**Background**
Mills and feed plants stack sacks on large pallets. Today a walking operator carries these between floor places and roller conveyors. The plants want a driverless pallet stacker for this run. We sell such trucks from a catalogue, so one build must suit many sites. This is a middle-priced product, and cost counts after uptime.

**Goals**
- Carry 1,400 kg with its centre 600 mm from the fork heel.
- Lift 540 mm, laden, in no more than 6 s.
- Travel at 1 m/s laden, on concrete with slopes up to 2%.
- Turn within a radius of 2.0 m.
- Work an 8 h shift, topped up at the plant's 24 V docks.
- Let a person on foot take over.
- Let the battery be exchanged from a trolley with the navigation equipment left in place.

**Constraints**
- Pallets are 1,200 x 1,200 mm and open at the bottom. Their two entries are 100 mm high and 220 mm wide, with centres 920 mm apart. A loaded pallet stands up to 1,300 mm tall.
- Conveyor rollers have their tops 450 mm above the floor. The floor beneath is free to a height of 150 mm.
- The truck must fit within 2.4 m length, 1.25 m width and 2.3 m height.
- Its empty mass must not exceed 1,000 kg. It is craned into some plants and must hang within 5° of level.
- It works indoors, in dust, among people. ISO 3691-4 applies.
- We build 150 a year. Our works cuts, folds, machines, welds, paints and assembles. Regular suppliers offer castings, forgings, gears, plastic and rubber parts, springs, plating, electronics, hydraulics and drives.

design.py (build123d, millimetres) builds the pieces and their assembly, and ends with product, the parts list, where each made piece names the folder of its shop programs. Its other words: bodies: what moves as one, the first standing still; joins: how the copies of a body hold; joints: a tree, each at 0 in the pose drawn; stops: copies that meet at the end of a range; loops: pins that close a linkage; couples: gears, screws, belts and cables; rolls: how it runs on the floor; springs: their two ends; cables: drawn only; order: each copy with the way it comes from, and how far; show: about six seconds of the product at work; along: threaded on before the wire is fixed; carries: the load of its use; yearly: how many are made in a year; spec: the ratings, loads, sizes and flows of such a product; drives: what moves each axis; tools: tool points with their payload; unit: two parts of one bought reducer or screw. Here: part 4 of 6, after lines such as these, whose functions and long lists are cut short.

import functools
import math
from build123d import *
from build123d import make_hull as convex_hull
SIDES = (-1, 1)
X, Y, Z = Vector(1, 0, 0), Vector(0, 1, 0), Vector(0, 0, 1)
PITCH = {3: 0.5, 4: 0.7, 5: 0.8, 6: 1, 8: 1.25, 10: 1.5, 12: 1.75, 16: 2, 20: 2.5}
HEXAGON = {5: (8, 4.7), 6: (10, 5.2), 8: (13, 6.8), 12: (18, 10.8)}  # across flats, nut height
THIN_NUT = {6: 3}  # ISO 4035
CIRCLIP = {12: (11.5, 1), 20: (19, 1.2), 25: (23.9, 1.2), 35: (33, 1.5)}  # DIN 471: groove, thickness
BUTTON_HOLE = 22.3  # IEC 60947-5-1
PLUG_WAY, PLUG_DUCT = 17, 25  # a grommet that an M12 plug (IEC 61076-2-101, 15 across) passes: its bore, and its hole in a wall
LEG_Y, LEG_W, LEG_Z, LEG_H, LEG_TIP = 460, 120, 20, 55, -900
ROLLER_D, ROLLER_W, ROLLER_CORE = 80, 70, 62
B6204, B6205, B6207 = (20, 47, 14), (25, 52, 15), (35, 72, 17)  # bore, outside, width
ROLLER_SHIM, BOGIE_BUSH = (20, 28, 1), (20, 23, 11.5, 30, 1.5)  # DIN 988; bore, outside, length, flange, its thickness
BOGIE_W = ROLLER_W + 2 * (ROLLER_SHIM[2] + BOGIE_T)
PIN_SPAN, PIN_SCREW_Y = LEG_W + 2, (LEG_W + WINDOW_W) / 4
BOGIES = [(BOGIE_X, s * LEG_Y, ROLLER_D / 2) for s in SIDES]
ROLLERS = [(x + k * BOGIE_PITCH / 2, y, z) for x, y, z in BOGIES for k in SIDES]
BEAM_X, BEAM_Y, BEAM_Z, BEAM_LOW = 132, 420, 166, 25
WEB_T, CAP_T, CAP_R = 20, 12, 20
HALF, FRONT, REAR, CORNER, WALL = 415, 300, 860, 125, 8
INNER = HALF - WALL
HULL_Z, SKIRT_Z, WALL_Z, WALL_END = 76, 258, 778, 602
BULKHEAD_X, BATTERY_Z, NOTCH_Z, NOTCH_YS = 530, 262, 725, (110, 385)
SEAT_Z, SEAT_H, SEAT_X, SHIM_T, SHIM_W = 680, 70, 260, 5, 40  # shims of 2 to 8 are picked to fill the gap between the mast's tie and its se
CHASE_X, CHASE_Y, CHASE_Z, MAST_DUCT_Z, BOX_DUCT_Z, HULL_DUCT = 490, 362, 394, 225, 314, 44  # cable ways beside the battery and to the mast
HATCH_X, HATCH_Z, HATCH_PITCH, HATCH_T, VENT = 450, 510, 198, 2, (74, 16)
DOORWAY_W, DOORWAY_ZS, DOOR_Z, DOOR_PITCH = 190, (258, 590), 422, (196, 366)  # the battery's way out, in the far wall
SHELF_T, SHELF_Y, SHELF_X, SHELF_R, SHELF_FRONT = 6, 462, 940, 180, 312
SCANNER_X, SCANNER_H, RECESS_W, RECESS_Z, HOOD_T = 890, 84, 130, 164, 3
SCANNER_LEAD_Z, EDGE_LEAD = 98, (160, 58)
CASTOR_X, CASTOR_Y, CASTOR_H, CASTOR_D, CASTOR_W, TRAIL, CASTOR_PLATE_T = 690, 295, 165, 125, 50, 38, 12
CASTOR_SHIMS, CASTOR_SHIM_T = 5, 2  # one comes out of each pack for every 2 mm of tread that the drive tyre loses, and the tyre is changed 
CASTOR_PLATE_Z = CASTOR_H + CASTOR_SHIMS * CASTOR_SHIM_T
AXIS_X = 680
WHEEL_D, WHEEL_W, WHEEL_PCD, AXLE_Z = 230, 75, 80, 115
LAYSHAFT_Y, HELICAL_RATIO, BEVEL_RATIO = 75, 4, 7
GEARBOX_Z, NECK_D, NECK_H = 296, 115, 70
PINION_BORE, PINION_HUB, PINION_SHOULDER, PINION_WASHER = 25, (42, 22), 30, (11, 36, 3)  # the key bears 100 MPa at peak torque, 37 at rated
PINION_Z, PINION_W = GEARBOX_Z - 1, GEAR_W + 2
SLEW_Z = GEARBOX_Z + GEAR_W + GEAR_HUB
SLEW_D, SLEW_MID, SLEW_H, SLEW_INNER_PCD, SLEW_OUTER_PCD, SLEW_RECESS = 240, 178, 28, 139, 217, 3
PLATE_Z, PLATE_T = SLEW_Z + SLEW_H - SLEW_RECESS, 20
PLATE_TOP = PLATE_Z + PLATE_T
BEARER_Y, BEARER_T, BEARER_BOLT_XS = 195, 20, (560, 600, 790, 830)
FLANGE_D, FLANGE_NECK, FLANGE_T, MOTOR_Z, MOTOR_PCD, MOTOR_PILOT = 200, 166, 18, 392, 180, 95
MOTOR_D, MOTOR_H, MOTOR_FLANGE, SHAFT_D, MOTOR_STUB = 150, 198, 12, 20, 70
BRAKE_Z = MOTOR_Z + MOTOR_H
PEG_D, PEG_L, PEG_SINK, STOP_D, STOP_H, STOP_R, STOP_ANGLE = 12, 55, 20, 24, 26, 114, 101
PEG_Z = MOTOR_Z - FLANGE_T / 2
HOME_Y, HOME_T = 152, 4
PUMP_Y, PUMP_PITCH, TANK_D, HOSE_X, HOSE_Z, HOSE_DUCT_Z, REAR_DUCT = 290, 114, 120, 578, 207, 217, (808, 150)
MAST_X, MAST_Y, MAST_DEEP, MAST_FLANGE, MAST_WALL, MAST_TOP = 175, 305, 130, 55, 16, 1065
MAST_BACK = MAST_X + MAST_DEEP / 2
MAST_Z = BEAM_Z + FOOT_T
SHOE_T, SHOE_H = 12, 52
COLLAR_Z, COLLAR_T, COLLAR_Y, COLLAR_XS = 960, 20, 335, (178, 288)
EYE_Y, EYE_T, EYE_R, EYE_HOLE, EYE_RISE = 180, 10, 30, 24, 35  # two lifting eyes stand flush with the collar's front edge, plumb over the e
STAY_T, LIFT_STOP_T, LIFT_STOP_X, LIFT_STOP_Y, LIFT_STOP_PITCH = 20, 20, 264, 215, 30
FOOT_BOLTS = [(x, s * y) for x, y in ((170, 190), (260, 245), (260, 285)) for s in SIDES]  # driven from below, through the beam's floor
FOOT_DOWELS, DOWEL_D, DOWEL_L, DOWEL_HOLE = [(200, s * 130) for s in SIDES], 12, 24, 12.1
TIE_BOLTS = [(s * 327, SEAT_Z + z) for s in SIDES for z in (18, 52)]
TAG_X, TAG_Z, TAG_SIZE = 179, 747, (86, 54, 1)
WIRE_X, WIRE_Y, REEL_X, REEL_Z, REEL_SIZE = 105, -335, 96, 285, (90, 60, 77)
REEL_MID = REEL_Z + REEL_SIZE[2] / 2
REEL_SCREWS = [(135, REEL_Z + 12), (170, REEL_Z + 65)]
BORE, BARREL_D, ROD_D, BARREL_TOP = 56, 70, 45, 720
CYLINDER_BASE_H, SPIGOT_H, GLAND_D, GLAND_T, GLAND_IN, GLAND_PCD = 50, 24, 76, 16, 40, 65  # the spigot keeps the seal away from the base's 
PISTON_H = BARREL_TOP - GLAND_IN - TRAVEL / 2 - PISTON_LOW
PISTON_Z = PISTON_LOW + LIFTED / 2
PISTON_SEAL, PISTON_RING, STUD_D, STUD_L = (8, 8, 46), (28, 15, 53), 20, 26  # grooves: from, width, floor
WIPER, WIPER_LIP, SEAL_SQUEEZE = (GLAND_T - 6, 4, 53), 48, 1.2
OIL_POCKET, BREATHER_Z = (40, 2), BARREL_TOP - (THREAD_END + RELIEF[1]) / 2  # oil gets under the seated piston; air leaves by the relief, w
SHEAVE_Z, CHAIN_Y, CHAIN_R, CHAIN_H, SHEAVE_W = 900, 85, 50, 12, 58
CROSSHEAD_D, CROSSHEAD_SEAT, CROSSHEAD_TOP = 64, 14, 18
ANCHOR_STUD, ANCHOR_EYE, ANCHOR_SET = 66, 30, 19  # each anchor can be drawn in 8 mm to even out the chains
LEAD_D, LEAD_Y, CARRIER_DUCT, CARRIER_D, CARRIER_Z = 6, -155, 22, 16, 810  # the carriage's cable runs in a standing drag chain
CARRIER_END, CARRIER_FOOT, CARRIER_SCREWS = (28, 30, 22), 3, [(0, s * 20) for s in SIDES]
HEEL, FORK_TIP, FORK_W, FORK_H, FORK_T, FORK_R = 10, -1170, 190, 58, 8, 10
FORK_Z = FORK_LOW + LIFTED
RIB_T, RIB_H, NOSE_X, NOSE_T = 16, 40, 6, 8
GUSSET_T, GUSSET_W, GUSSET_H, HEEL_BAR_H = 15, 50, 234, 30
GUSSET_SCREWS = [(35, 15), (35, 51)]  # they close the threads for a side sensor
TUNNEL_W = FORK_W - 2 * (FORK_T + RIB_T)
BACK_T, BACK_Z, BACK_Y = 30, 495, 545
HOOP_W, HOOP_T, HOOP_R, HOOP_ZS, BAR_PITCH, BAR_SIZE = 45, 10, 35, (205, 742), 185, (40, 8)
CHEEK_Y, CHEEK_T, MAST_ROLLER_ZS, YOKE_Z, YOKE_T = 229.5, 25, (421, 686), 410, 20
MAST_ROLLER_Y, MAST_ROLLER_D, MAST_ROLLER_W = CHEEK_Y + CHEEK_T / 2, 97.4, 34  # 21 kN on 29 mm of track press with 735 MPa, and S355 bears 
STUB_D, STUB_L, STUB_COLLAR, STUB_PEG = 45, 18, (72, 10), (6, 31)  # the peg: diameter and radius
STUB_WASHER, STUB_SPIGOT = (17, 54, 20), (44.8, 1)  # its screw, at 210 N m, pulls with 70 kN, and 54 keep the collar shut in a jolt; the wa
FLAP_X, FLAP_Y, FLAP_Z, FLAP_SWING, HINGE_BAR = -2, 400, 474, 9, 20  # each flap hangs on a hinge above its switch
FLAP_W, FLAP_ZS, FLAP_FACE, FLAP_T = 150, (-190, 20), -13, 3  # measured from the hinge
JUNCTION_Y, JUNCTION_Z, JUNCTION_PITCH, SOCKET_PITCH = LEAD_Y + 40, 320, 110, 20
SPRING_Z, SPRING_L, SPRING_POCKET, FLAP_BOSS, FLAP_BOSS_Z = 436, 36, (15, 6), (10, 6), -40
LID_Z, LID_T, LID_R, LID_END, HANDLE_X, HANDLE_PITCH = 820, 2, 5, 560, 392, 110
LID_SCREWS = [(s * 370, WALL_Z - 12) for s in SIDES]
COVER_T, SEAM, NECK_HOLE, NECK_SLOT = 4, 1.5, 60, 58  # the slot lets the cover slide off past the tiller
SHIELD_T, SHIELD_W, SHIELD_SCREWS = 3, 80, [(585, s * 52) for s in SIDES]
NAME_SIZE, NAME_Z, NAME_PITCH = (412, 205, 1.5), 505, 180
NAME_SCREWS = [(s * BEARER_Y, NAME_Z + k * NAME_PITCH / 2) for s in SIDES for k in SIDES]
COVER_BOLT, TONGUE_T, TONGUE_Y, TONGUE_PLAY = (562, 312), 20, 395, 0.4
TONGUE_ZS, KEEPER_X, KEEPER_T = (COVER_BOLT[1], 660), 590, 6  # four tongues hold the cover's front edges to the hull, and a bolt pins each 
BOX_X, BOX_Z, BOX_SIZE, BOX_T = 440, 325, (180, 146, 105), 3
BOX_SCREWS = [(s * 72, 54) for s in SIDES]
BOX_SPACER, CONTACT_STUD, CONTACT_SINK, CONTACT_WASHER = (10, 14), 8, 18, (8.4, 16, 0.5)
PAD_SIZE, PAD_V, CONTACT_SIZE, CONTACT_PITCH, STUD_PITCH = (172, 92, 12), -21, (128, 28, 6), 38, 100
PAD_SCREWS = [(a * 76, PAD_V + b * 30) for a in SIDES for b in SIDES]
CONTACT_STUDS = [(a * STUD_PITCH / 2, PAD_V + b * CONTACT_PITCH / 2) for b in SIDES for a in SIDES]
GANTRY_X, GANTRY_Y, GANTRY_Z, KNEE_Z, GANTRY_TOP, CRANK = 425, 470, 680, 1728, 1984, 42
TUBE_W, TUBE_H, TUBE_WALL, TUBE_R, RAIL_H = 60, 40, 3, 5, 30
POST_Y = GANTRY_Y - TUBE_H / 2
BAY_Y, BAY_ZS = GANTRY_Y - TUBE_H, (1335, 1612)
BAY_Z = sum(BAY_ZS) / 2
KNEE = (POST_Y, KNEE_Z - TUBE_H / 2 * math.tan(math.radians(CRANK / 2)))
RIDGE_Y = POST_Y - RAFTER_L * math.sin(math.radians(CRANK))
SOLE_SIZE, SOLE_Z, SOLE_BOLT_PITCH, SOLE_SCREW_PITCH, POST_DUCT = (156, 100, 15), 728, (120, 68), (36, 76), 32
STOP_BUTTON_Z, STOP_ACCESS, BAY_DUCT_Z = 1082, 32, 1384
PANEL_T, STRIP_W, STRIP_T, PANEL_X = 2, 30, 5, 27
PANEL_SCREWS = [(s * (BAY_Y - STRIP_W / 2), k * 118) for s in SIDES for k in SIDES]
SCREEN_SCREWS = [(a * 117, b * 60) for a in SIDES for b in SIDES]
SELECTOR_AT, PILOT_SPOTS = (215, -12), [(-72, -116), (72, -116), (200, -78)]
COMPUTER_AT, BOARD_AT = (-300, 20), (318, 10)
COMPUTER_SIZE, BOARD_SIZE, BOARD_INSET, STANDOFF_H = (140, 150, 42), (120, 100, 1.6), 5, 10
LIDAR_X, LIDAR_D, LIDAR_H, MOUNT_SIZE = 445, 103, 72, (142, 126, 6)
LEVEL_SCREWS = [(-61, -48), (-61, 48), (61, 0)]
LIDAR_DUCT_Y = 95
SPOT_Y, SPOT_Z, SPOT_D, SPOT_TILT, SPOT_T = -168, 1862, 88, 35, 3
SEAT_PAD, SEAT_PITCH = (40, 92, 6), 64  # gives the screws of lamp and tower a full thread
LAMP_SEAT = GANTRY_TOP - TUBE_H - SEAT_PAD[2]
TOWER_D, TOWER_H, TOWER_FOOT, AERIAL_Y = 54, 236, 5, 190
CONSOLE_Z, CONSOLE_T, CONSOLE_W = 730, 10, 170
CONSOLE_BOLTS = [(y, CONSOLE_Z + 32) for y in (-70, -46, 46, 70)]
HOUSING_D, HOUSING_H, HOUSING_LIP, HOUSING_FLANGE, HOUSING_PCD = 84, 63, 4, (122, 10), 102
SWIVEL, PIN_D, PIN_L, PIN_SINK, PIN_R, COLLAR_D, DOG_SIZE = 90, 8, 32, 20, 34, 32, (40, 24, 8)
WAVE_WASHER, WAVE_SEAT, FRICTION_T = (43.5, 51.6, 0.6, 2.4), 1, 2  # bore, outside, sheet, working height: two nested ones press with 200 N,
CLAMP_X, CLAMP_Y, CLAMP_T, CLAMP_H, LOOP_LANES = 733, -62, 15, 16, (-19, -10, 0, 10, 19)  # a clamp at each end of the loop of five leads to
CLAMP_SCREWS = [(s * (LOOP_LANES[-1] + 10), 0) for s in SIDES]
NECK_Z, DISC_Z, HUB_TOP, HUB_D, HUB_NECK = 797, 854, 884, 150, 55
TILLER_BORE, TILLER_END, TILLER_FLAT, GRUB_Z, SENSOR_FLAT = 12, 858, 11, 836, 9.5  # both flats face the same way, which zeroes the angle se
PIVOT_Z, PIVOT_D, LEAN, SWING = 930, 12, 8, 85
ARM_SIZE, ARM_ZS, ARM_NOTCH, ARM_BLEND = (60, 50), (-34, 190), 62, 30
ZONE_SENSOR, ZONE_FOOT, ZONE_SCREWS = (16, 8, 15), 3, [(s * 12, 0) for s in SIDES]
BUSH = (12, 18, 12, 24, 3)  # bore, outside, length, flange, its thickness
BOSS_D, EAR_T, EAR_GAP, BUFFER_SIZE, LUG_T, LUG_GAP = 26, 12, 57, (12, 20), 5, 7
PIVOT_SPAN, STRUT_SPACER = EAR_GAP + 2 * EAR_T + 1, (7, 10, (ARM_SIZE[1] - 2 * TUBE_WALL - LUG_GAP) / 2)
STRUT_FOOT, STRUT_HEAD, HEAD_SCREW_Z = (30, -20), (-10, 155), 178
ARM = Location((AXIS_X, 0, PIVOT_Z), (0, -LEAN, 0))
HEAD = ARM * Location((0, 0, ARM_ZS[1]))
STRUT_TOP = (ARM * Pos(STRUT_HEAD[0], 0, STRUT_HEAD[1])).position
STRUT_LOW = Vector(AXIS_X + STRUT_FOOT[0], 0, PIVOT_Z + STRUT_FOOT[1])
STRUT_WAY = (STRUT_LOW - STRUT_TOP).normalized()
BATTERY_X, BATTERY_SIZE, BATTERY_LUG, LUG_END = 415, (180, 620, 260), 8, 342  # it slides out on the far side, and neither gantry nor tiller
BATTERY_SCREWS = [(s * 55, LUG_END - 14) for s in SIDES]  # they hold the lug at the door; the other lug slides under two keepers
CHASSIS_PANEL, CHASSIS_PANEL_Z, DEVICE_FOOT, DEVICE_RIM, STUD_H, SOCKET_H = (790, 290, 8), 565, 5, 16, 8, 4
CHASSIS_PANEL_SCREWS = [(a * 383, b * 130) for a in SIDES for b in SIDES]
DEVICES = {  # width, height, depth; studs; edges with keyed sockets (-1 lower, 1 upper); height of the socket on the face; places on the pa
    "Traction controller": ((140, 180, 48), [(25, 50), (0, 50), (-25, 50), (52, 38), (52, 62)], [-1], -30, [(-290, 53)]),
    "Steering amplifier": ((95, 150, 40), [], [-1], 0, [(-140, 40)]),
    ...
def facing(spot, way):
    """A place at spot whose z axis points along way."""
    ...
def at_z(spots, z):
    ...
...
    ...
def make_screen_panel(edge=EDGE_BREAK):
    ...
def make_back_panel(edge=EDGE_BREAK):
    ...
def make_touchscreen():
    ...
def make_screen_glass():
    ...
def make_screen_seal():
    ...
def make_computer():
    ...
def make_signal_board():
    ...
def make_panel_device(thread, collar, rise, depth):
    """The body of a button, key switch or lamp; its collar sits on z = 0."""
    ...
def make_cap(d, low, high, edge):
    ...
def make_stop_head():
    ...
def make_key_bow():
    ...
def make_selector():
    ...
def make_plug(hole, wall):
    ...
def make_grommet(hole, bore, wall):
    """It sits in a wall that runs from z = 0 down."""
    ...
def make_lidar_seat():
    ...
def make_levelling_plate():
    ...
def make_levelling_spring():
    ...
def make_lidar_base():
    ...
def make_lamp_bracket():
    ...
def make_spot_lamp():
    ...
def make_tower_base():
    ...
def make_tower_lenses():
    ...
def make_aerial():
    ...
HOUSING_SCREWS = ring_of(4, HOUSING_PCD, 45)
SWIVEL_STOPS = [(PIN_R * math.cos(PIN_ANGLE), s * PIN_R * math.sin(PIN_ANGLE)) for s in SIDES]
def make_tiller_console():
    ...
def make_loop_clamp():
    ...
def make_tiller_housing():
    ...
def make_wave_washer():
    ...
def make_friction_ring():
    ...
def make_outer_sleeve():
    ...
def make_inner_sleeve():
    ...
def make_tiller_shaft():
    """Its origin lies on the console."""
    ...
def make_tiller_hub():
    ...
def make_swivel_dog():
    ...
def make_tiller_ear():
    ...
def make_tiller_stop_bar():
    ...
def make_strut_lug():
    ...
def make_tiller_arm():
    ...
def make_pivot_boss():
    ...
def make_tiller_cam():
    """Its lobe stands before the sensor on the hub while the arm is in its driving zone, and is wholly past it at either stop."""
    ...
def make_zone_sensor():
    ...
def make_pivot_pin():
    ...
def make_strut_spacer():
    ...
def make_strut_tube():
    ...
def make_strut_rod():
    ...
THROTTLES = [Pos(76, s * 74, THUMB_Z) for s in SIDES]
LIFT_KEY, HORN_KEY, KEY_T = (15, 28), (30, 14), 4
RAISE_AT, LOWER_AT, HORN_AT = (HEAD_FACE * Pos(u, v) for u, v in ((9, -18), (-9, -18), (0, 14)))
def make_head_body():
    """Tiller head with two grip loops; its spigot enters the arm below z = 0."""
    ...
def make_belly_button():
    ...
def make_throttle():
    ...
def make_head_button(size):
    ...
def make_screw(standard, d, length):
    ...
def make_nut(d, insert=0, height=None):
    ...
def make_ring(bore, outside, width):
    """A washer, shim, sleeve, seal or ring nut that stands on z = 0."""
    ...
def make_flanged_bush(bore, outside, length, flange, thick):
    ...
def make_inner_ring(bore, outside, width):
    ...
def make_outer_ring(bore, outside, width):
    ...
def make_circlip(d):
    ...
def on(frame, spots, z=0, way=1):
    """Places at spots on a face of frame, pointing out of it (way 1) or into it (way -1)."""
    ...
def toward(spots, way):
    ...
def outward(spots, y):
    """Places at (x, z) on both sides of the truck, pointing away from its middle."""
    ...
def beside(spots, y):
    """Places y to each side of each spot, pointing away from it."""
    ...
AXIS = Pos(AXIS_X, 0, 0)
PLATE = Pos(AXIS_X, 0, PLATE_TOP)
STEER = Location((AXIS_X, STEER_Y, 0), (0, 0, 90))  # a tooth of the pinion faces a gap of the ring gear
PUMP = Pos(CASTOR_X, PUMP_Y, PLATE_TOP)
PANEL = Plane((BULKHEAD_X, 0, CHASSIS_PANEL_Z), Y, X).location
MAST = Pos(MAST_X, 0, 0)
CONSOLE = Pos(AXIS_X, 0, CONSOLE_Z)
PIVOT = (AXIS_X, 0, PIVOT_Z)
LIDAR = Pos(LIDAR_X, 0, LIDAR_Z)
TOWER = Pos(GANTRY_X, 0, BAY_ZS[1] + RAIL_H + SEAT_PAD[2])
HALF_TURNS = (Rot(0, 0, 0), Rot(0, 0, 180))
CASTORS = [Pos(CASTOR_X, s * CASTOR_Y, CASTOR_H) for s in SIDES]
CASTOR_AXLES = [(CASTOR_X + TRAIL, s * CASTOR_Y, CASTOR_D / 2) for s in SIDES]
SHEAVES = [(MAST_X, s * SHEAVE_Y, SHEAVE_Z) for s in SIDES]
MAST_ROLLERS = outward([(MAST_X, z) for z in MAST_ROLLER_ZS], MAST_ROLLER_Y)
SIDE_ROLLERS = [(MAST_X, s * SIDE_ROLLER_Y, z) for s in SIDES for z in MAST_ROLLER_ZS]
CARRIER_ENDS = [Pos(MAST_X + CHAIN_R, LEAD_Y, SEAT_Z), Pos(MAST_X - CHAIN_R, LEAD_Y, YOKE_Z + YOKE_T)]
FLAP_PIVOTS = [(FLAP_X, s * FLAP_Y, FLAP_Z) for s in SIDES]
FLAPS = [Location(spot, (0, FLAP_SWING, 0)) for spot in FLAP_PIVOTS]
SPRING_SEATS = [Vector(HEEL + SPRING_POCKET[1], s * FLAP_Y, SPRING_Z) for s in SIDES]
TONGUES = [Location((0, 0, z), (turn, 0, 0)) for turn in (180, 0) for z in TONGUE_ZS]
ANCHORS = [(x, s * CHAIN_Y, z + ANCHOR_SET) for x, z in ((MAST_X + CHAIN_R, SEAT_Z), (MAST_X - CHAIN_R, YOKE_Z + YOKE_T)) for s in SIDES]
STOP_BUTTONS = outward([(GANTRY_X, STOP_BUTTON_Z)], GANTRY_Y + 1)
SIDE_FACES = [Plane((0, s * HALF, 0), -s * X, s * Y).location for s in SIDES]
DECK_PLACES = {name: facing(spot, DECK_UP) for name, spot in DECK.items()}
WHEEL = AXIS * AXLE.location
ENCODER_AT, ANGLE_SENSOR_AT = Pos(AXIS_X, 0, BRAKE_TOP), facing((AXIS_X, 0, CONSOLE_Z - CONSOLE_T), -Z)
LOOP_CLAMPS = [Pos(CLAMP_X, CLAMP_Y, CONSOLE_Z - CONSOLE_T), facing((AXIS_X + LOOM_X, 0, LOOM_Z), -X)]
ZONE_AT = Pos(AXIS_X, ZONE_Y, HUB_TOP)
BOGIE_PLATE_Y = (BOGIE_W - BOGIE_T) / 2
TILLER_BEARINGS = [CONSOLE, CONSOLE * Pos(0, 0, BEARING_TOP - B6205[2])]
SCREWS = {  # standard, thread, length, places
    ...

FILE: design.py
    "Controller panel screw": ("ISO4762", 6, 16, on(PANEL, CHASSIS_PANEL_SCREWS, CHASSIS_PANEL[2])),
    "Battery screw": ("ISO4762", 8, 16, on(Pos(BATTERY_X, 0, BATTERY_Z), BATTERY_SCREWS, BATTERY_LUG)),
    "Mast foot bolt": ("ISO4762", 12, 25, toward(at_z(FOOT_BOLTS, BEAM_KNEE), -Z)),
    "Mast tie bolt": ("ISO4762", 12, 50, toward(at_x(TIE_BOLTS, MAST_BACK), -X)),
    "Lift stop screw": ("ISO4762", 8, 30, toward(at_z(LIFT_STOP_SCREWS, COLLAR_Z - LIFT_STOP_T), -Z)),
    "Cylinder foot screw": ("ISO4762", 12, 20, on(MAST, [(0, 0)], BEAM_Z - 5, -1)),
    "Crosshead screw": ("ISO4762", 16, 55, on(MAST, [(0, 0)], SHEAVE_Z + CROSSHEAD_TOP)),
    "Stub screw": ("ISO4762", 16, 45, [p for place in MAST_ROLLERS for p in on(place, [(0, 0)], -CHEEK_T - STUB_WASHER[2], -1)]),
    "Drag chain screw": ("ISO4762", 4, 10, [p for end in CARRIER_ENDS for p in on(end, CARRIER_SCREWS, CARRIER_FOOT)]),
    "Height encoder screw": ("ISO4762", 5, 70, toward(at_y(REEL_SCREWS, -MAST_Y - REEL_SIZE[1]), -Y)),
    "Switch screw": ("ISO4762", 4, 50, toward(at_x(SWITCH_SCREWS, BACK_X + 40), X)),
    "Junction screw": ("ISO4762", 5, 30, toward(at_x(JUNCTION_SCREWS, BACK_X + 20), X)),
    "Side panel screw": ("ISO7380", 6, 10, toward(at_y(shifted(HATCH_SCREWS, HATCH_X, HATCH_Z), -HALF - HATCH_T), -Y)),
    "Door screw": ("ISO7380", 6, 10, toward(at_y(shifted(DOOR_SCREWS, BATTERY_X, DOOR_Z), HALF + HATCH_T), Y)),
    "Skirt screw": ("ISO7380", 6, 8, [Plane(spot, Z, way).location for spot, way in SKIRT_SCREWS]),
    "Heel screw": ("ISO7380", 6, 10, outward(shifted(GUSSET_SCREWS, BACK_X, FORK_BOTTOM), BACK_Y)),
    "Box screw": ("ISO4762", 8, 120, on(BOX, BOX_SCREWS)),
    "Pad screw": ("ISO7380", 5, 25, on(BOX, PAD_SCREWS, PAD_SIZE[2])),
    "Contact screw": ("ISO10642", CONTACT_STUD, 40, on(BOX, CONTACT_STUDS, PAD_SIZE[2] + CONTACT_SIZE[2] - 0.03)),
    "Name plate screw": ("ISO7380", 6, 12, toward(at_x(NAME_SCREWS, REAR + NAME_SIZE[2]), X)),
    "Lid screw": ("ISO7380", 6, 10, toward(at_x(LID_SCREWS, FRONT - LID_T), -X)),
    "Handle screw": ("ISO7380", 5, 12, toward([(HANDLE_X, s * HANDLE_PITCH / 2, LID_Z - LID_T) for s in SIDES], -Z)),
    "Sole bolt": ("ISO4017", 12, 45, outward(shifted(SOLE_BOLTS, GANTRY_X, SOLE_Z), BAY_Y)),
    "Post screw": ("ISO4762", 8, 50, outward(shifted(SOLE_SCREWS, GANTRY_X, SOLE_Z), GANTRY_Y)),
    "Panel screw": ("ISO7380", 5, 8, on(SCREEN_FACE, PANEL_SCREWS, PANEL_T) + on(BACK_FACE, PANEL_SCREWS, -PANEL_T, -1)),
    "Screen screw": ("ISO4762", 3, 6, on(SCREEN_FACE, SCREEN_SCREWS, 0, -1)),
    "Computer screw": ("ISO7380", 4, 8, on(BACK_FACE, shifted(COMPUTER_SCREWS, *COMPUTER_AT), -PANEL_T, -1)),
    "Board screw": ("ISO4762", 3, 8, on(BACK_FACE, shifted(BOARD_SCREWS, *BOARD_AT), STANDOFF_H - PANEL_T + BOARD_SIZE[2])),
    "Levelling screw": ("ISO4762", 6, 30, on(LIDAR, LEVEL_SCREWS)),
    "Lidar screw": ("ISO7380", 4, 12, on(LIDAR, LIDAR_SCREWS, -MOUNT_SIZE[2], -1)),
    "Lamp bracket screw": ("ISO7380", 5, 8, on(Pos(GANTRY_X, SPOT_Y, LAMP_SEAT - SPOT_T), SEAT_SCREWS, 0, -1)),
    "Lamp screw": ("ISO7380", 6, 12, beside([SPOT.position], SPOT_D / 2 + SPOT_T)),
    "Tower screw": ("ISO7380", 5, 10, on(TOWER, SEAT_SCREWS, TOWER_FOOT)),
    "Console bolt": ("ISO4762", 8, 18, toward(at_x(CONSOLE_BOLTS, BULKHEAD_X + CONSOLE_T), X)),
    "Shield screw": ("ISO4762", 5, 12, toward(at_z(SHIELD_SCREWS, CONSOLE_Z + SHIELD_T), Z)),
    "Clamp screw": ("ISO4762", 5, 25, [p for clamp in LOOP_CLAMPS for p in on(clamp, CLAMP_SCREWS, -CLAMP_H, -1)]),
    "Zone sensor screw": ("ISO4762", 3, 8, on(ZONE_AT, ZONE_SCREWS, ZONE_FOOT)),
    "Housing screw": ("ISO4762", 8, 20, on(CONSOLE, HOUSING_SCREWS, HOUSING_FLANGE[1])),
    "Hub set screw": ("ISO4026", 8, 16, toward([(AXIS_X + TILLER_FLAT + 16, 0, GRUB_Z)], X)),
    "Pivot set screw": ("ISO4026", 5, 12, toward([(AXIS_X + PIVOT_D / 2 + 12 - 0.025, s * (EAR_GAP + EAR_T) / 2, PIVOT_Z) for s in SIDES], X)),
    "Strut foot screw": ("ISO4762", 6, 25, toward([STRUT_LOW - (LUG_GAP / 2 + LUG_T) * Y], -Y)),
    "Strut head screw": ("ISO4762", 6, 60, toward([STRUT_TOP - ARM_SIZE[1] / 2 * Y], -Y)),
    "Head screw": ("ISO7380", 6, 16, [ARM * facing((-ARM_SIZE[0] / 2, s * 11, HEAD_SCREW_Z), -X) for s in SIDES]),
}


GROMMETS = {  # hole, bore, wall, places
    "Gantry grommet": (16, 9, TUBE_WALL, [Pos(GANTRY_X, LIDAR_DUCT_Y, GANTRY_TOP), facing((GANTRY_X, 0, BAY_ZS[1]), -Z)]),
    "Lamp grommet": (12, 6, TUBE_WALL + SEAT_PAD[2] + SPOT_T, [facing((GANTRY_X, SPOT_Y, LAMP_SEAT - SPOT_T), -Z)]),
    "Wall grommet": (PLUG_DUCT, PLUG_WAY, WALL, toward(at_x([(LEAD_Y, MAST_DUCT_Z), (WIRE_Y, REEL_MID)], FRONT), -X) + [Pos(BATTERY_X, -CHASE_Y - 10, BATTERY_Z)]),
    "Chassis grommet": (HULL_DUCT, 37, WALL, toward(at_x(BULKHEAD_DUCTS, BULKHEAD_X - WALL), -X)
                        + [facing((x, s * INNER, z), -s * Y) for x, s, z in ((BOX_X, -1, BOX_DUCT_Z), (GANTRY_X, -1, SOLE_Z), (GANTRY_X, 1, SOLE_Z))]),
    "Post grommet": (POST_DUCT, 27, TUBE_WALL, [facing((GANTRY_X, s * BAY_Y, z), -s * Y) for s in SIDES for z in (SOLE_Z, BAY_DUCT_Z)]),
    "Scanner grommet": (PLUG_DUCT, PLUG_WAY, SHELF_T, [facing((REAR - WALL, 0, SCANNER_LEAD_Z), X)]),
    "Lead grommet": (CARRIER_DUCT, PLUG_WAY, STAY_T, [p for end in CARRIER_ENDS for p in on(end, [(0, 0)], -STAY_T, -1)]),
}


def placed(piece, places):
    return [place * piece for place in places]


def screws(name):
    return placed(make_screw(*SCREWS[name][:3]), SCREWS[name][3])


def grommets(name):
    return placed(make_grommet(*GROMMETS[name][:3]), GROMMETS[name][3])


def devices(name):
    return placed(make_device(name), on(PANEL, DEVICES[name][-1], CHASSIS_PANEL[2]))


if __name__ == "__main__":
    assembly = Compound(children=[
        *placed(make_beam_web(), [Pos(BEAM_X, 0, 0), Pos(FRONT - WEB_T, 0, 0)]),  # Beam web
        *placed(make_leg(), [Pos(0, s * LEG_Y, LEG_Z) for s in SIDES]),  # Leg
        Location((0, 0, BEAM_LOW)) * make_beam_floor(),  # Beam floor-1
        Location() * make_beam_cap(),  # Beam cap-1
        Location((FRONT, 0, 0)) * make_front_wall(),  # Front wall-1
        Location() * make_mast_seat(),  # Mast seat-1
        Location() * make_hull(),  # Hull-1
        Location((BULKHEAD_X, 0, 0)) * make_bulkhead(),  # Bulkhead-1
        Location((0, 0, BATTERY_Z)) * make_battery_floor(),  # Battery floor-1
        *placed(make_battery_keeper(), [Pos(BATTERY_X + x, -LUG_END, BATTERY_Z) for x, _ in BATTERY_SCREWS]),  # Battery keeper
        *placed(make_castor_plate(), [Location((0, 0, CASTOR_PLATE_Z + CASTOR_PLATE_T / 2), (turn, 0, 0)) for turn in (180, 0)]),  # Castor plate
        *placed(make_bearer(), [Pos(0, s * BEARER_Y, 0) for s in SIDES]),  # Bearer
        Location((0, 0, HULL_Z)) * make_bumper_shelf(),  # Bumper shelf-1
        Location((0, 0, HULL_Z - SHELF_T)) * make_bumper_rim(),  # Bumper rim-1
        Location((REAR - WALL, 0, 0)) * make_recess_plate(),  # Recess plate-1
        Location((0, 0, HULL_Z)) * make_safety_edge(),  # Safety edge-1
        Location((SCANNER_X, 0, HULL_Z)) * make_scanner(),  # Obstacle scanner-1
        Location() * make_scanner_hood(),  # Scanner hood-1
        *placed(make_roller_core(), toward(ROLLERS, Y)),  # Load roller core
        *placed(make_tyre(ROLLER_CORE, ROLLER_D, ROLLER_W, 3), toward(ROLLERS, Y)),  # Load roller tyre
        *placed(make_inner_ring(*B6204), beside(ROLLERS, ROLLER_W / 2 - B6204[2])),  # Roller bearing inner
        *placed(make_outer_ring(*B6204), beside(ROLLERS, ROLLER_W / 2 - B6204[2])),  # Roller bearing outer
        *placed(make_ring(*ROLLER_SHIM), beside(ROLLERS, ROLLER_W / 2)),  # Roller shim
        *placed(make_roller_axle(), toward(ROLLERS, Y)),  # Roller axle
        *placed(make_bogie_plate(), [Pos(x, y + s * BOGIE_PLATE_Y, z) for x, y, z in BOGIES for s in SIDES]),  # Bogie plate
        *placed(make_flanged_bush(*BOGIE_BUSH), beside(BOGIES, BOGIE_W / 2)),  # Bogie bush
        *placed(make_roller_pin(), toward(BOGIES, Y)),  # Roller pin
        *placed(make_circlip(B6204[0]), beside(BOGIES, PIN_SPAN / 2)),  # Roller circlip
        *placed(make_castor_shim(), [castor * Pos(0, 0, k * CASTOR_SHIM_T) for k in reversed(range(CASTOR_SHIMS)) for castor in CASTORS]),  # Castor shim
        *placed(make_castor_top(), CASTORS),  # Castor top
        *placed(make_castor_fork(), CASTORS),  # Castor fork
        *placed(make_castor_wheel(), toward(CASTOR_AXLES, Y)),  # Castor wheel
        *placed(make_tyre(105, CASTOR_D, CASTOR_W, 5), toward(CASTOR_AXLES, Y)),  # Castor tyre
        AXIS * make_gearbox_housing(),  # Gearbox housing-1
        WHEEL * make_gearbox_cover(),  # Gearbox cover-1
        AXIS * make_gearbox_input(),  # Gearbox input shaft-1
        AXIS * Pos(0, LAYSHAFT_Y, 0) * make_gearbox_layshaft(),  # Gearbox layshaft-1
        WHEEL * make_gearbox_output(),  # Gearbox wheel shaft-1
        *placed(make_ring(25, 47, 12), [AXIS * Pos(0, 0, z) for z in (274, 288)]),  # Gearbox input race
        *placed(make_ring(20, 47, 14), [AXIS * Pos(0, LAYSHAFT_Y, z) for z in (200, 231)]),  # Gearbox layshaft race
        WHEEL * Pos(0, 0, 40) * make_ring(40, 68, 19),  # Gearbox inner race-1
        WHEEL * Pos(0, 0, 99) * make_ring(35, 62, 15),  # Gearbox outer race-1
        WHEEL * Pos(0, 0, 28) * make_ring(40, 68, 8),  # Gearbox lip seal-1
        WHEEL * make_wheel_centre(),  # Drive wheel centre-1
        WHEEL * make_tyre(190, WHEEL_D, WHEEL_W, 8),  # Drive wheel tyre-1
        Location((AXIS_X, 0, GEARBOX_Z), (0, 0, 90)) * make_ring_gear(),  # Ring gear-1
        Location((AXIS_X, 0, SLEW_Z)) * make_slewing_inner(),  # Slewing ring inner-1
        Location((AXIS_X, 0, SLEW_Z)) * make_slewing_outer(),  # Slewing ring outer-1
        Location((AXIS_X, 0, PLATE_Z)) * make_drive_plate(),  # Drive plate-1
        Location((AXIS_X, 0, SLEW_Z + SLEW_H)) * make_motor_flange(),  # Motor flange-1
        facing((AXIS_X, FLANGE_D / 2 - PEG_SINK, PEG_Z), Y) * make_ring(0, PEG_D, PEG_L),  # Stop peg-1
        Location((AXIS_X, 0, MOTOR_Z)) * make_motor_stator(),  # Traction motor stator-1
        Location((AXIS_X, 0, MOTOR_Z)) * make_motor_rotor(),  # Traction motor rotor-1
        *placed(make_key(SHAFT_D), [AXIS * Pos(0, 0, z) for z in (MOTOR_KEY_Z, BRAKE_KEY_Z)]),  # Key
        Location((AXIS_X, 0, BRAKE_Z)) * make_brake_body(),  # Brake body-1
        Location((AXIS_X, 0, BRAKE_Z)) * make_brake_disc(),  # Brake disc-1
        AXIS * make_loom_bracket(),  # Loom bracket-1
        ENCODER_AT * make_encoder_case(),  # Encoder case-1
        ENCODER_AT * make_encoder_hub(),  # Encoder hub-1
        STEER * Pos(0, 0, PLATE_TOP) * make_steering_motor(),  # Steering motor-1
        STEER * Pos(0, 0, PLATE_TOP) * make_steering_output(),  # Steering motor shaft-1
        STEER * Pos(0, 0, PLATE_TOP) * make_steering_rotor(),  # Steering motor rotor-1
        STEER * Pos(0, 0, PINION_KEY_Z) * make_key(PINION_BORE),  # Pinion key-1
        STEER * Pos(0, 0, PINION_Z) * make_pinion(),  # Pinion-1
        STEER * Pos(0, 0, PINION_LOW - PINION_WASHER[2]) * make_ring(*PINION_WASHER),  # Pinion washer-1
        *placed(make_steering_stop(), on(PLATE, STOPS)),  # Steering stop
        PLATE * make_home_bracket(),  # Home bracket-1
        facing((AXIS_X, FLANGE_D / 2 - PEG_SINK + PEG_L + 2, PEG_Z), -Y) * make_barrel_sensor(),  # Home sensor-1
        PUMP * make_pump_block(),  # Pump block-1
        PUMP * make_pump_motor(),  # Pump motor-1
        PUMP * make_pump_tank(),  # Pump tank-1
        PANEL * make_controller_panel(),  # Controller panel-1
        *devices("Traction controller"),  # Traction controller
        *devices("Steering amplifier"),  # Steering amplifier
        *devices("Converter"),  # Converter
        *devices("Main contactor"),  # Main contactor
        *devices("Contactor"),  # Contactor
        *devices("Fuse block"),  # Fuse block
        *devices("Pump fuse"),  # Pump fuse
        *devices("Charging fuse"),  # Charging fuse
        *devices("Steering fuse"),  # Steering fuse
        *devices("Control fuse"),  # Control fuse
        *devices("Minus post"),  # Minus post
        *devices("Safety controller"),  # Safety controller
        *devices("Input and output module"),  # Input and output module
        *devices("Terminal strip"),  # Terminal strip
        Location((BATTERY_X, 0, BATTERY_Z)) * make_battery(),  # Battery-1
        Location((0, 0, BEAM_Z)) * make_mast_foot(),  # Mast foot-1
        *placed(make_ring(0, DOWEL_D, DOWEL_L), toward(at_z(FOOT_DOWELS, BEAM_KNEE), Z)),  # Mast dowel
        *placed(make_mast_shim(), [Pos(SEAT_X, y, 0) for y, _ in TIE_BOLTS[::2]]),  # Mast shim
        *placed(make_upright(), [MAST * turn * Pos(0, -MAST_Y, MAST_Z) for turn in HALF_TURNS]),  # Upright
        *placed(make_mast_shoe(), [Pos(0, s * (MAST_Y + SHOE_T / 2), MAST_Z) for s in SIDES]),  # Mast shoe
        Location((0, 0, COLLAR_Z)) * make_mast_collar(),  # Mast collar-1
        *placed(make_lifting_eye(), [Pos(MAST_BACK, s * EYE_Y, COLLAR_Z + COLLAR_T) for s in SIDES]),  # Lifting eye
        *placed(make_lift_stop(), [Pos(0, s * LIFT_STOP_Y, COLLAR_Z) for s in SIDES]),  # Lift stop
        Location((MAST_BACK, 0, 0)) * make_mast_tie(),  # Mast tie-1
        Location((0, 0, STAY_Z)) * make_mast_stay(),  # Mast stay-1
        *placed(make_drag_chain_end(), CARRIER_ENDS),  # Drag chain end
        facing((TAG_X, -MAST_Y, TAG_Z), -Y) * make_data_plate(),  # Data plate-1
        Location() * make_height_encoder(),  # Height encoder-1
        Location((MAST_X, 0, MAST_Z)) * make_cylinder_base(),  # Cylinder base-1
        Location((MAST_X, 0, MAST_Z + CYLINDER_BASE_H)) * make_cylinder_tube(),  # Cylinder tube-1
        Location((MAST_X, 0, BEAM_Z - 5)) * make_ring(13, 40, 5),  # Cylinder washer-1
        Location((MAST_X, 0, BARREL_TOP)) * make_gland(),  # Gland-1
        Location((MAST_X, 0, BARREL_TOP + WIPER[0])) * make_wiper(),  # Wiper-1
        Location((MAST_X, 0, PISTON_Z)) * make_piston(),  # Piston-1

        Location((MAST_X, 0, PISTON_Z + PISTON_SEAL[0])) * make_ring(PISTON_SEAL[2] - SEAL_SQUEEZE, BORE + SEAL_SQUEEZE, PISTON_SEAL[1] - 1.5),  # Piston seal-1
        Location((MAST_X, 0, PISTON_Z + PISTON_RING[0])) * make_guide_ring(),  # Guide ring-1
        Location((MAST_X, 0, PISTON_Z + PISTON_H)) * make_rod(),  # Rod-1
        facing((MAST_X + BARREL_D / 2 - 3, 0, HOSE_Z), X) * make_burst_valve(),  # Burst valve-1
        facing((MAST_X + BARREL_D / 2, 0, BREATHER_Z), X) * make_breather(),  # Breather-1
        Plane((MAST_X, 0, SHEAVE_Z), -Z, Y).location * make_crosshead(),  # Crosshead-1
        *placed(make_sheave(), outward([(MAST_X, SHEAVE_Z)], SHEAVE_Y)),  # Sheave
        *placed(make_inner_ring(*B6207), beside(SHEAVES, SHEAVE_W / 2 - B6207[2])),  # Sheave bearing inner
        *placed(make_outer_ring(*B6207), beside(SHEAVES, SHEAVE_W / 2 - B6207[2])),  # Sheave bearing outer
        *placed(make_circlip(B6207[0]), outward([(MAST_X, SHEAVE_Z)], SHEAVE_OUT)),  # Sheave circlip
        *placed(make_chain_anchor(), toward(ANCHORS, Z)),  # Chain anchor
        *placed(make_nut(12), [Pos(x, y, z - ANCHOR_SET - drop) for drop in (STAY_T + HEXAGON[12][1], STAY_T + 2 * HEXAGON[12][1], 0) for x, y, z in ANCHORS]),  # Anchor nut
        Location((HEEL, 0, 0)) * make_carriage_plate(),  # Carriage plate-1
        *placed(make_carriage_cheek(), [Pos(0, s * CHEEK_Y, 0) for s in SIDES]),  # Carriage cheek
        *placed(make_heel_gusset(), [Pos(BACK_X, s * (BACK_Y - GUSSET_T / 2), FORK_BOTTOM) for s in SIDES]),  # Heel gusset
        *placed(make_heel_bar(), [Pos(BACK_X, s * (MAST_ROLLER_Y + BACK_Y - GUSSET_T) / 2, FORK_Z - FORK_T) for s in SIDES]),  # Heel bar
        *placed(make_heel_knee(), [Pos(BACK_X, s * (LEG_Y - (TUNNEL_W + RIB_T) / 2), FORK_BOTTOM) for s in SIDES]),  # Heel knee
        Location((0, 0, YOKE_Z)) * make_chain_yoke(),  # Chain yoke-1
        *placed(make_mast_roller_inner(), MAST_ROLLERS),  # Mast roller inner
        *placed(make_mast_roller_outer(), [place * Pos(0, 0, STUB_COLLAR[1]) for place in MAST_ROLLERS]),  # Mast roller outer
        *placed(make_side_roller(), toward(SIDE_ROLLERS, X)),  # Side roller
        *placed(make_stub_washer(), [p for place in MAST_ROLLERS for p in on(place, [(0, 0)], -CHEEK_T, -1)]),  # Stub washer
        *placed(make_fork(), [Pos(0, s * LEG_Y, FORK_Z) for s in SIDES]),  # Fork
        *placed(make_fork_rib(), [Pos(0, s * LEG_Y + k * (TUNNEL_W + RIB_T) / 2, FORK_Z) for s in SIDES for k in SIDES]),  # Fork rib
        *placed(make_fork_nose(), [Pos(FORK_TIP + NOSE_X, s * LEG_Y, FORK_Z) for s in SIDES]),  # Fork nose
        *placed(make_barrel_sensor(), toward([(FORK_TIP + 2, s * LEG_Y, FORK_Z + NOSE_Z) for s in SIDES], -X)),  # Fork tip sensor
        *placed(make_ring(12, 17, 3), [facing((AXIS_X, HOME_Y + HOME_T, PEG_Z), Y), *toward([(FORK_TIP + NOSE_X + NOSE_T, s * LEG_Y, FORK_Z + NOSE_Z) for s in SIDES], X)]),  # Sensor nut
        Location((HEEL, 0, 0)) * make_backrest_hoop(),  # Backrest hoop-1
        Location((HEEL, 0, BACK_Z)) * make_backrest_rail(),  # Backrest rail-1
        *placed(make_backrest_bar(), [Pos(HEEL + HOOP_W / 2, k * BAR_PITCH, BACK_Z + HOOP_T) for k in range(-2, 3)]),  # Backrest bar
        Location((0, WIRE_Y, HOOP_ZS[1] - 2)) * make_wire_tab(),  # Wire tab-1
        *placed(make_flap_hinge(), [Pos(spot) for spot in FLAP_PIVOTS]),  # Flap hinge
        *placed(make_pallet_flap(), FLAPS),  # Pallet flap
        *placed(make_flap_boss(), [flap * facing((FLAP_FACE, 0, FLAP_BOSS_Z), X) for flap in FLAPS]),  # Flap boss
        *placed(make_shoulder_screw(), beside(FLAP_PIVOTS, HINGE_L / 2)),  # Flap guide screw
        *placed(make_flap_spring(), toward(SPRING_SEATS, -X)),  # Flap spring
        *placed(make_pallet_switch(), [Pos(BACK_X, s * FLAP_Y, 0) for s in SIDES]),  # Pallet switch
        Location((BACK_X, JUNCTION_Y, JUNCTION_Z)) * make_junction(),  # Sensor junction-1
        Location() * make_rear_cover(),  # Rear cover-1
        *placed(make_cover_tongue(), TONGUES),  # Cover tongue
        *placed(make_cover_keeper(), [Pos(KEEPER_X, 0, 0) * place for place in TONGUES]),  # Cover keeper
        Location() * make_slot_shield(),  # Slot shield-1
        Location((REAR, 0, NAME_Z)) * make_name_plate(),  # Name plate-1
        *placed(make_cover_post(), [Pos(0, s * BEARER_Y, 0) for s in SIDES]),  # Cover post
        DECK_PLACES["key"] * make_panel_device(22, 30, 11, 45),  # Key switch-1
        DECK_PLACES["key"] * make_key_bow(),  # Switch key-1
        DECK_PLACES["start"] * make_panel_device(22, 40, 13, 45),  # Start button-1
        DECK_PLACES["horn"] * make_panel_device(22, 29, 7, 45),  # Horn-1
        *placed(make_ring(22, 29, 6), [place * Pos(0, 0, -COVER_T - 6) for place in DECK_PLACES.values()] + [place * Pos(0, 0, -TUBE_WALL - 7) for place in STOP_BUTTONS] + on(SCREEN_FACE, [SELECTOR_AT], -6)),  # Button nut
        Location((LID_X, 0, LID_Z), (180, 0, 0)) * make_lid(),  # Lid-1
        Location((HANDLE_X, 0, LID_Z)) * make_lid_handle(),  # Lid handle-1
        Pos(HATCH_X, 0, HATCH_Z) * SIDE_FACES[0] * make_side_panel(),  # Side panel-1
        Pos(BATTERY_X, 0, DOOR_Z) * SIDE_FACES[1] * make_battery_door(),  # Battery door-1
        *placed(make_cover_bolt(), [place * Rot(0, 0, 90) for place in outward([COVER_BOLT], HALF)]),  # Cover bolt
        BOX * Rot(0, 180, 0) * make_charging_box(),  # Charging box-1
        *placed(make_box_spacer(), on(BOX, BOX_SCREWS, -BOX_T, -1)),  # Box spacer
        BOX * make_contact_pad(),  # Contact pad-1
        *placed(make_charging_contact(), on(BOX, [(0, PAD_V + s * CONTACT_PITCH / 2) for s in SIDES], PAD_SIZE[2])),  # Charging contact
        *placed(make_nut(CONTACT_STUD), on(BOX, CONTACT_STUDS, 0, -1) + on(BOX, CONTACT_STUDS, -HEXAGON[CONTACT_STUD][1] - CONTACT_WASHER[2], -1)),  # Contact nut
        *placed(make_ring(*CONTACT_WASHER), on(BOX, CONTACT_STUDS, -HEXAGON[CONTACT_STUD][1], -1)),  # Contact washer
        *placed(make_nut(5, 1.5), on(BOX, PAD_SCREWS, -BOX_T, -1)),  # Pad nut
        *placed(make_gantry_post(), [Pos(GANTRY_X, 0, 0) * turn * Pos(0, -POST_Y, GANTRY_Z) for turn in HALF_TURNS]),  # Gantry post
        *placed(make_gantry_rafter(), [Pos(GANTRY_X, 0, 0) * turn * Location((0, -POST_Y, KNEE[1]), (-CRANK, 0, 0)) for turn in HALF_TURNS]),  # Gantry rafter
        Location((GANTRY_X, -RIDGE_Y, GANTRY_TOP - TUBE_H / 2), (-90, 0, 0)) * make_gantry_ridge(),  # Gantry ridge-1
        Location((GANTRY_X, 0, BAY_ZS[0] - RAIL_H / 2)) * make_lower_rail(),  # Lower rail-1
        Location((GANTRY_X, 0, BAY_ZS[1] + RAIL_H / 2)) * make_upper_rail(),  # Upper rail-1
        *placed(make_panel_strip(), [Pos(GANTRY_X + k * (PANEL_X - STRIP_T / 2), s * (BAY_Y - STRIP_W / 2), BAY_Z) for k in SIDES for s in SIDES]),  # Panel strip
        *placed(make_gantry_sole(), [Pos(GANTRY_X, 0, SOLE_Z) * face for face in SIDE_FACES]),  # Gantry sole
        *placed(make_post_sleeve(), outward(shifted(SOLE_SCREWS, GANTRY_X, SOLE_Z), BAY_Y)),  # Post sleeve
        *placed(make_nut(12, 3.6), [facing((x, s * INNER, z), -s * Y) for s in SIDES for x, z in shifted(SOLE_BOLTS, GANTRY_X, SOLE_Z)]),  # Sole nut
        *placed(make_mounting_pad(), [Pos(GANTRY_X, 0, BAY_ZS[1] + RAIL_H), Pos(GANTRY_X, SPOT_Y, LAMP_SEAT)]),  # Mounting pad
        SCREEN_FACE * make_screen_panel(),  # Screen panel-1
        BACK_FACE * make_back_panel(),  # Back panel-1
        SCREEN_FACE * Pos(0, 0, PANEL_T) * make_touchscreen(),  # Touchscreen-1
        SCREEN_FACE * Pos(0, 0, PANEL_T) * make_screen_glass(),  # Touchscreen glass-1
        SCREEN_FACE * Pos(0, 0, PANEL_T) * make_screen_seal(),  # Touchscreen seal-1
        SCREEN_FACE * Pos(*SELECTOR_AT, PANEL_T) * make_selector(),  # Mode selector-1
        *placed(make_panel_device(12, 16, 4, 26), on(SCREEN_FACE, PILOT_SPOTS, PANEL_T)),  # Pilot lamp
        *placed(make_ring(12, 17, 3), on(SCREEN_FACE, PILOT_SPOTS, -3)),  # Pilot lamp nut
        BACK_FACE * Pos(*COMPUTER_AT) * make_computer(),  # Computer-1
        *placed(make_ring(3, 4.2, STANDOFF_H), on(BACK_FACE, shifted(BOARD_SCREWS, *BOARD_AT), -PANEL_T)),  # Standoff
        BACK_FACE * Pos(*BOARD_AT, STANDOFF_H - PANEL_T) * make_signal_board(),  # Signal board-1
        *placed(make_ring(BUTTON_HOLE, 60, 1), [place * Pos(0, 0, -1) for place in STOP_BUTTONS]),  # Stop button plate
        *placed(make_panel_device(22, 30, 11, 28), STOP_BUTTONS),  # Stop button body
        *placed(make_stop_head(), STOP_BUTTONS),  # Stop button head
        *placed(make_plug(STOP_ACCESS, TUBE_WALL), [facing((GANTRY_X, s * BAY_Y, STOP_BUTTON_Z), -s * Y) for s in SIDES]),  # Hole plug
        Location((LIDAR_X, 0, GANTRY_TOP)) * make_lidar_seat(),  # Lidar seat-1
        *placed(make_levelling_spring(), on(LIDAR, LEVEL_SCREWS, -MOUNT_SIZE[2] - THIN_NUT[6], -1)),  # Levelling spring
        *placed(make_nut(6, height=THIN_NUT[6]), on(LIDAR, LEVEL_SCREWS, -MOUNT_SIZE[2], -1)),  # Levelling nut
        LIDAR * Pos(0, 0, -MOUNT_SIZE[2]) * make_levelling_plate(),  # Levelling plate-1
        LIDAR * make_lidar_base(),  # Lidar-1
        LIDAR * Pos(0, 0, 16) * make_ring(60, LIDAR_D, LIDAR_H - 28),  # Lidar window-1
        Location(SPOT.position) * make_lamp_bracket(),  # Lamp bracket-1
        SPOT * make_spot_lamp(),  # Spot lamp-1
        SPOT * make_cap(SPOT_D - 14, 24, 38, 10),  # Spot lamp lens-1
        TOWER * make_tower_base(),  # Signal tower base-1
        TOWER * make_tower_lenses(),  # Signal tower lenses-1
        Location((GANTRY_X, AERIAL_Y, BAY_ZS[1] + RAIL_H)) * make_aerial(),  # Aerial-1
        Location() * make_tiller_console(),  # Tiller console-1
        CONSOLE * make_tiller_housing(),  # Tiller housing-1
        *placed(make_inner_ring(*B6205), TILLER_BEARINGS),  # Tiller bearing inner
        *placed(make_outer_ring(*B6205), TILLER_BEARINGS),  # Tiller bearing outer
        CONSOLE * Pos(0, 0, B6205[2]) * make_outer_sleeve(),  # Outer sleeve-1
        CONSOLE * Pos(0, 0, B6205[2]) * make_inner_sleeve(),  # Inner sleeve-1
        CONSOLE * make_tiller_shaft(),  # Tiller shaft-1
        *placed(make_wave_washer(), [CONSOLE * Pos(0, 0, HOUSING_H - WAVE_SEAT + k * WAVE_WASHER[2]) for k in (0, 1)]),  # Wave washer
        Location((AXIS_X, 0, NECK_Z - FRICTION_T)) * make_friction_ring(),  # Friction ring-1
        ANGLE_SENSOR_AT * make_encoder_case(),  # Tiller angle sensor-1
        ANGLE_SENSOR_AT * make_encoder_hub(),  # Tiller angle sensor hub-1
        Location((AXIS_X, 0, NECK_Z)) * make_swivel_dog(),  # Swivel dog-1
        *placed(make_loop_clamp(), LOOP_CLAMPS),  # Loop clamp
        *placed(make_ring(0, PIN_D, PIN_L), on(CONSOLE, SWIVEL_STOPS, HOUSING_H - PIN_SINK)),  # Swivel stop
        facing((AXIS_X, 0, CONSOLE_Z), -Z) * make_circlip(B6205[0]),  # Tiller circlip-1
        Location((AXIS_X, 0, NECK_Z)) * make_tiller_hub(),  # Tiller hub-1
        *placed(make_tiller_ear(), [Pos(AXIS_X, s * (EAR_GAP + EAR_T) / 2, PIVOT_Z) for s in SIDES]),  # Tiller ear
        ARM * make_tiller_stop_bar(),  # Tiller stop bar-1
        *placed(make_strut_lug(), [Pos(STRUT_LOW + s * (LUG_GAP + LUG_T) / 2 * Y) for s in SIDES]),  # Strut lug
        ARM * make_tiller_arm(),  # Tiller arm-1
        facing(PIVOT, Y) * make_pivot_boss(),  # Pivot boss-1
        ARM * Pos(0, ARM_SIZE[1] / 2 - TUBE_WALL, 0) * make_tiller_cam(),  # Tiller cam-1
        ZONE_AT * make_zone_sensor(),  # Tiller zone sensor-1
        *placed(make_flanged_bush(*BUSH), beside([PIVOT], ARM_SIZE[1] / 2)),  # Pivot bush
        facing(PIVOT, Y) * make_pivot_pin(),  # Pivot pin-1
        *placed(make_circlip(PIVOT_D), beside([PIVOT], PIVOT_SPAN / 2)),  # Pivot circlip
        facing(STRUT_TOP, STRUT_WAY) * make_strut_tube(),  # Gas spring tube-1
        facing(STRUT_LOW, -STRUT_WAY) * make_strut_rod(),  # Gas spring rod-1
        *placed(make_strut_spacer(), beside([STRUT_TOP], LUG_GAP / 2)),  # Strut spacer
        *placed(make_nut(6, 1.8), toward([STRUT_LOW + (LUG_GAP / 2 + LUG_T) * Y, STRUT_TOP + ARM_SIZE[1] / 2 * Y], Y)),  # Lock nut
        HEAD * make_head_body(),  # Tiller head-1
        HEAD * make_belly_button(),  # Belly button-1
        *placed(make_throttle(), [HEAD * place for place in THROTTLES]),  # Throttle
        HEAD * RAISE_AT * make_head_button(LIFT_KEY),  # Raise button-1
        HEAD * LOWER_AT * make_head_button(LIFT_KEY),  # Lower button-1
        HEAD * HORN_AT * make_head_button(HORN_KEY),  # Horn button-1
        *grommets("Gantry grommet"),  # Gantry grommet
        *grommets("Lamp grommet"),  # Lamp grommet
        *grommets("Wall grommet"),  # Wall grommet
        *grommets("Chassis grommet"),  # Chassis grommet
        *grommets("Post grommet"),  # Post grommet
        *grommets("Scanner grommet"),  # Scanner grommet
        *grommets("Lead grommet"),  # Lead grommet
        *screws("Roller set screw"),  # Roller set screw
        *screws("Axle set screw"),  # Axle set screw
        *screws("Castor screw"),  # Castor screw
        *screws("Scanner screw"),  # Scanner screw
        *screws("Hood screw"),  # Hood screw
        *screws("Wheel screw"),  # Wheel screw
        *screws("Outer ring screw"),  # Outer ring screw
        *screws("Inner ring screw"),  # Inner ring screw
        *screws("Motor screw"),  # Motor screw
        *screws("Brake screw"),  # Brake screw
        *screws("Encoder screw"),  # Encoder screw
        *screws("Encoder set screw"),  # Encoder set screw
        *screws("Reducer screw"),  # Reducer screw
        *screws("Pinion screw"),  # Pinion screw
        *screws("Stop screw"),  # Stop screw
        *screws("Bracket screw"),  # Bracket screw
        *screws("Pump screw"),  # Pump screw
        *screws("Drive plate bolt"),  # Drive plate bolt
        *screws("Device screw"),  # Device screw
        *screws("Controller panel screw"),  # Controller panel screw
        *screws("Battery screw"),  # Battery screw
        *screws("Mast foot bolt"),  # Mast foot bolt
        *screws("Mast tie bolt"),  # Mast tie bolt
        *screws("Lift stop screw"),  # Lift stop screw
        *screws("Cylinder foot screw"),  # Cylinder foot screw
        *screws("Crosshead screw"),  # Crosshead screw
        *screws("Stub screw"),  # Stub screw
        *screws("Drag chain screw"),  # Drag chain screw
        *screws("Height encoder screw"),  # Height encoder screw
        *screws("Switch screw"),  # Switch screw
        *screws("Junction screw"),  # Junction screw
        *screws("Side panel screw"),  # Side panel screw
        *screws("Door screw"),  # Door screw
        *screws("Skirt screw"),  # Skirt screw
        *screws("Heel screw"),  # Heel screw
        *screws("Box screw"),  # Box screw
        *screws("Pad screw"),  # Pad screw
        *screws("Contact screw"),  # Contact screw
        *screws("Name plate screw"),  # Name plate screw
        *screws("Lid screw"),  # Lid screw
        *screws("Handle screw"),  # Handle screw
        *screws("Sole bolt"),  # Sole bolt
        *screws("Post screw"),  # Post screw
        *screws("Panel screw"),  # Panel screw
        *screws("Screen screw"),  # Screen screw
        *screws("Computer screw"),  # Computer screw
        *screws("Board screw"),  # Board screw
        *screws("Levelling screw"),  # Levelling screw
        *screws("Lidar screw"),  # Lidar screw
        *screws("Lamp bracket screw"),  # Lamp bracket screw
        *screws("Lamp screw"),  # Lamp screw
        *screws("Tower screw"),  # Tower screw
        *screws("Console bolt"),  # Console bolt
        *screws("Shield screw"),  # Shield screw
        *screws("Clamp screw"),  # Clamp screw
        *screws("Zone sensor screw"),  # Zone sensor screw
        *screws("Housing screw"),  # Housing screw
        *screws("Hub set screw"),  # Hub set screw
        *screws("Pivot set screw"),  # Pivot set screw
        *screws("Strut foot screw"),  # Strut foot screw
        *screws("Strut head screw"),  # Strut head screw
        *screws("Head screw"),  # Head screw
    ])


# ---- Product

S235, S355, DC01, C45, CRMO = "mild steel S235", "structural steel S355", "steel DC01", "steel C45", "alloy steel 42CrMo4"
BLACK, RED, ZINC, STEEL = "#26272a paint", "#dc2a2e paint", "zinc steel", "steel"


def made(material, finish, *names, **more):
    return {name: {"folder": name.lower().replace(" ", "_"), "material": material, "finish": finish, **more} for name in names}


def bought(what, material, finish, grams, **more):
    return {"bought": what, "material": material, "finish": finish, "grams": grams, **more}


def threads(spots, way, d, length, male=False, pitch=None):
    return [{"male": male, "d": d, "pitch": pitch or PITCH[d], "from": list(spot), "to": list(Vector(spot) + way * length)} for spot in spots]


def circlip(d):
    return bought(f"shaft circlip DIN 471 {d} x {CIRCLIP[d][1]}", "spring steel", "blackened spring steel", round(d * d / 300, 1), flexible=True)


def each(name, *numbers):
    """each("Leg", 2): all of two copies; each("Leg", 3, 4): the third to the fourth."""
    first, last = numbers if len(numbers) > 1 else (1, numbers[0] if numbers else len(SCREWS[name][3]) if name in SCREWS else 1)
    return [f"{name}-{k}" for k in range(first, last + 1)]


def ones(*names):
    return [f"{name}-1" for name in names]


def put(copies, way=None, travel=0, **more):
    return {"put": [copies] if isinstance(copies, str) else copies, **({"from": [round(v, 6) for v in way], "travel": travel} if way else {}), **more}


def driven(name, *numbers):
    """The steps that drive these screws, one for each direction."""
    ways = {}
    for copy in each(name, *numbers):
        ways.setdefault(tuple(round(v, 6) + 0.0 for v in Plane(SCREWS[name][3][int(copy.rpartition("-")[2]) - 1]).z_dir), []).append(copy)
    return [put(copies, way, SCREWS[name][2] + (20 if SCREWS[name][0] == "ISO4026" else 2)) for way, copies in ways.items()]


def from_sides(name, travel, first=1):
    return [put(f"{name}-{first + k}", s * Y, travel) for k, s in enumerate(SIDES)]


def group(name, way, travel, *steps):
    return [{"group": name, "steps": list(steps)}, put("@" + name, way, travel)]


def joined(kind, piece, *others):
    return [[piece, other, kind] for other in others]


def hinge(name, on_body, moves, at, axis, **more):
    return {"name": name, "type": "hinge", "on": on_body, "moves": moves, "at": list(at), "axis": list(axis), **more}


def slide(name, on_body, moves, at, axis, span, **more):
    return {"name": name, "type": "slide", "on": on_body, "moves": moves, "at": list(at), "axis": list(axis), "range": span, **more}


def bearing(name, k):
    return [f"{name} inner-{k}", f"{name} outer-{k}"]


GEARBOX = "upright helical-bevel drive gearbox 28:1, 500 N m, wheel load 12 kN"
GEARBOX_PARTS = [*ones("Gearbox housing", "Gearbox cover", "Gearbox inner race", "Gearbox outer race", "Gearbox lip seal"), *each("Gearbox input race", 2), *each("Gearbox layshaft race", 2)]
MOTOR, SERVO = "AC traction motor 24 V 1.5 kW, 3000 rpm, 4.8 N m", "steering servo motor 24 V 400 W with absolute encoder and planetary gearbox 40:1"
PACK = "hydraulic power pack 24 V 2.2 kW, 8.5 l/min, 15 MPa, with check, relief and pressure-compensated proportional lowering valves"
CASTOR = "sprung stabiliser castor 125 x 50 polyurethane, 500 kg, preload 800 N, 100 N/mm, travel 6"
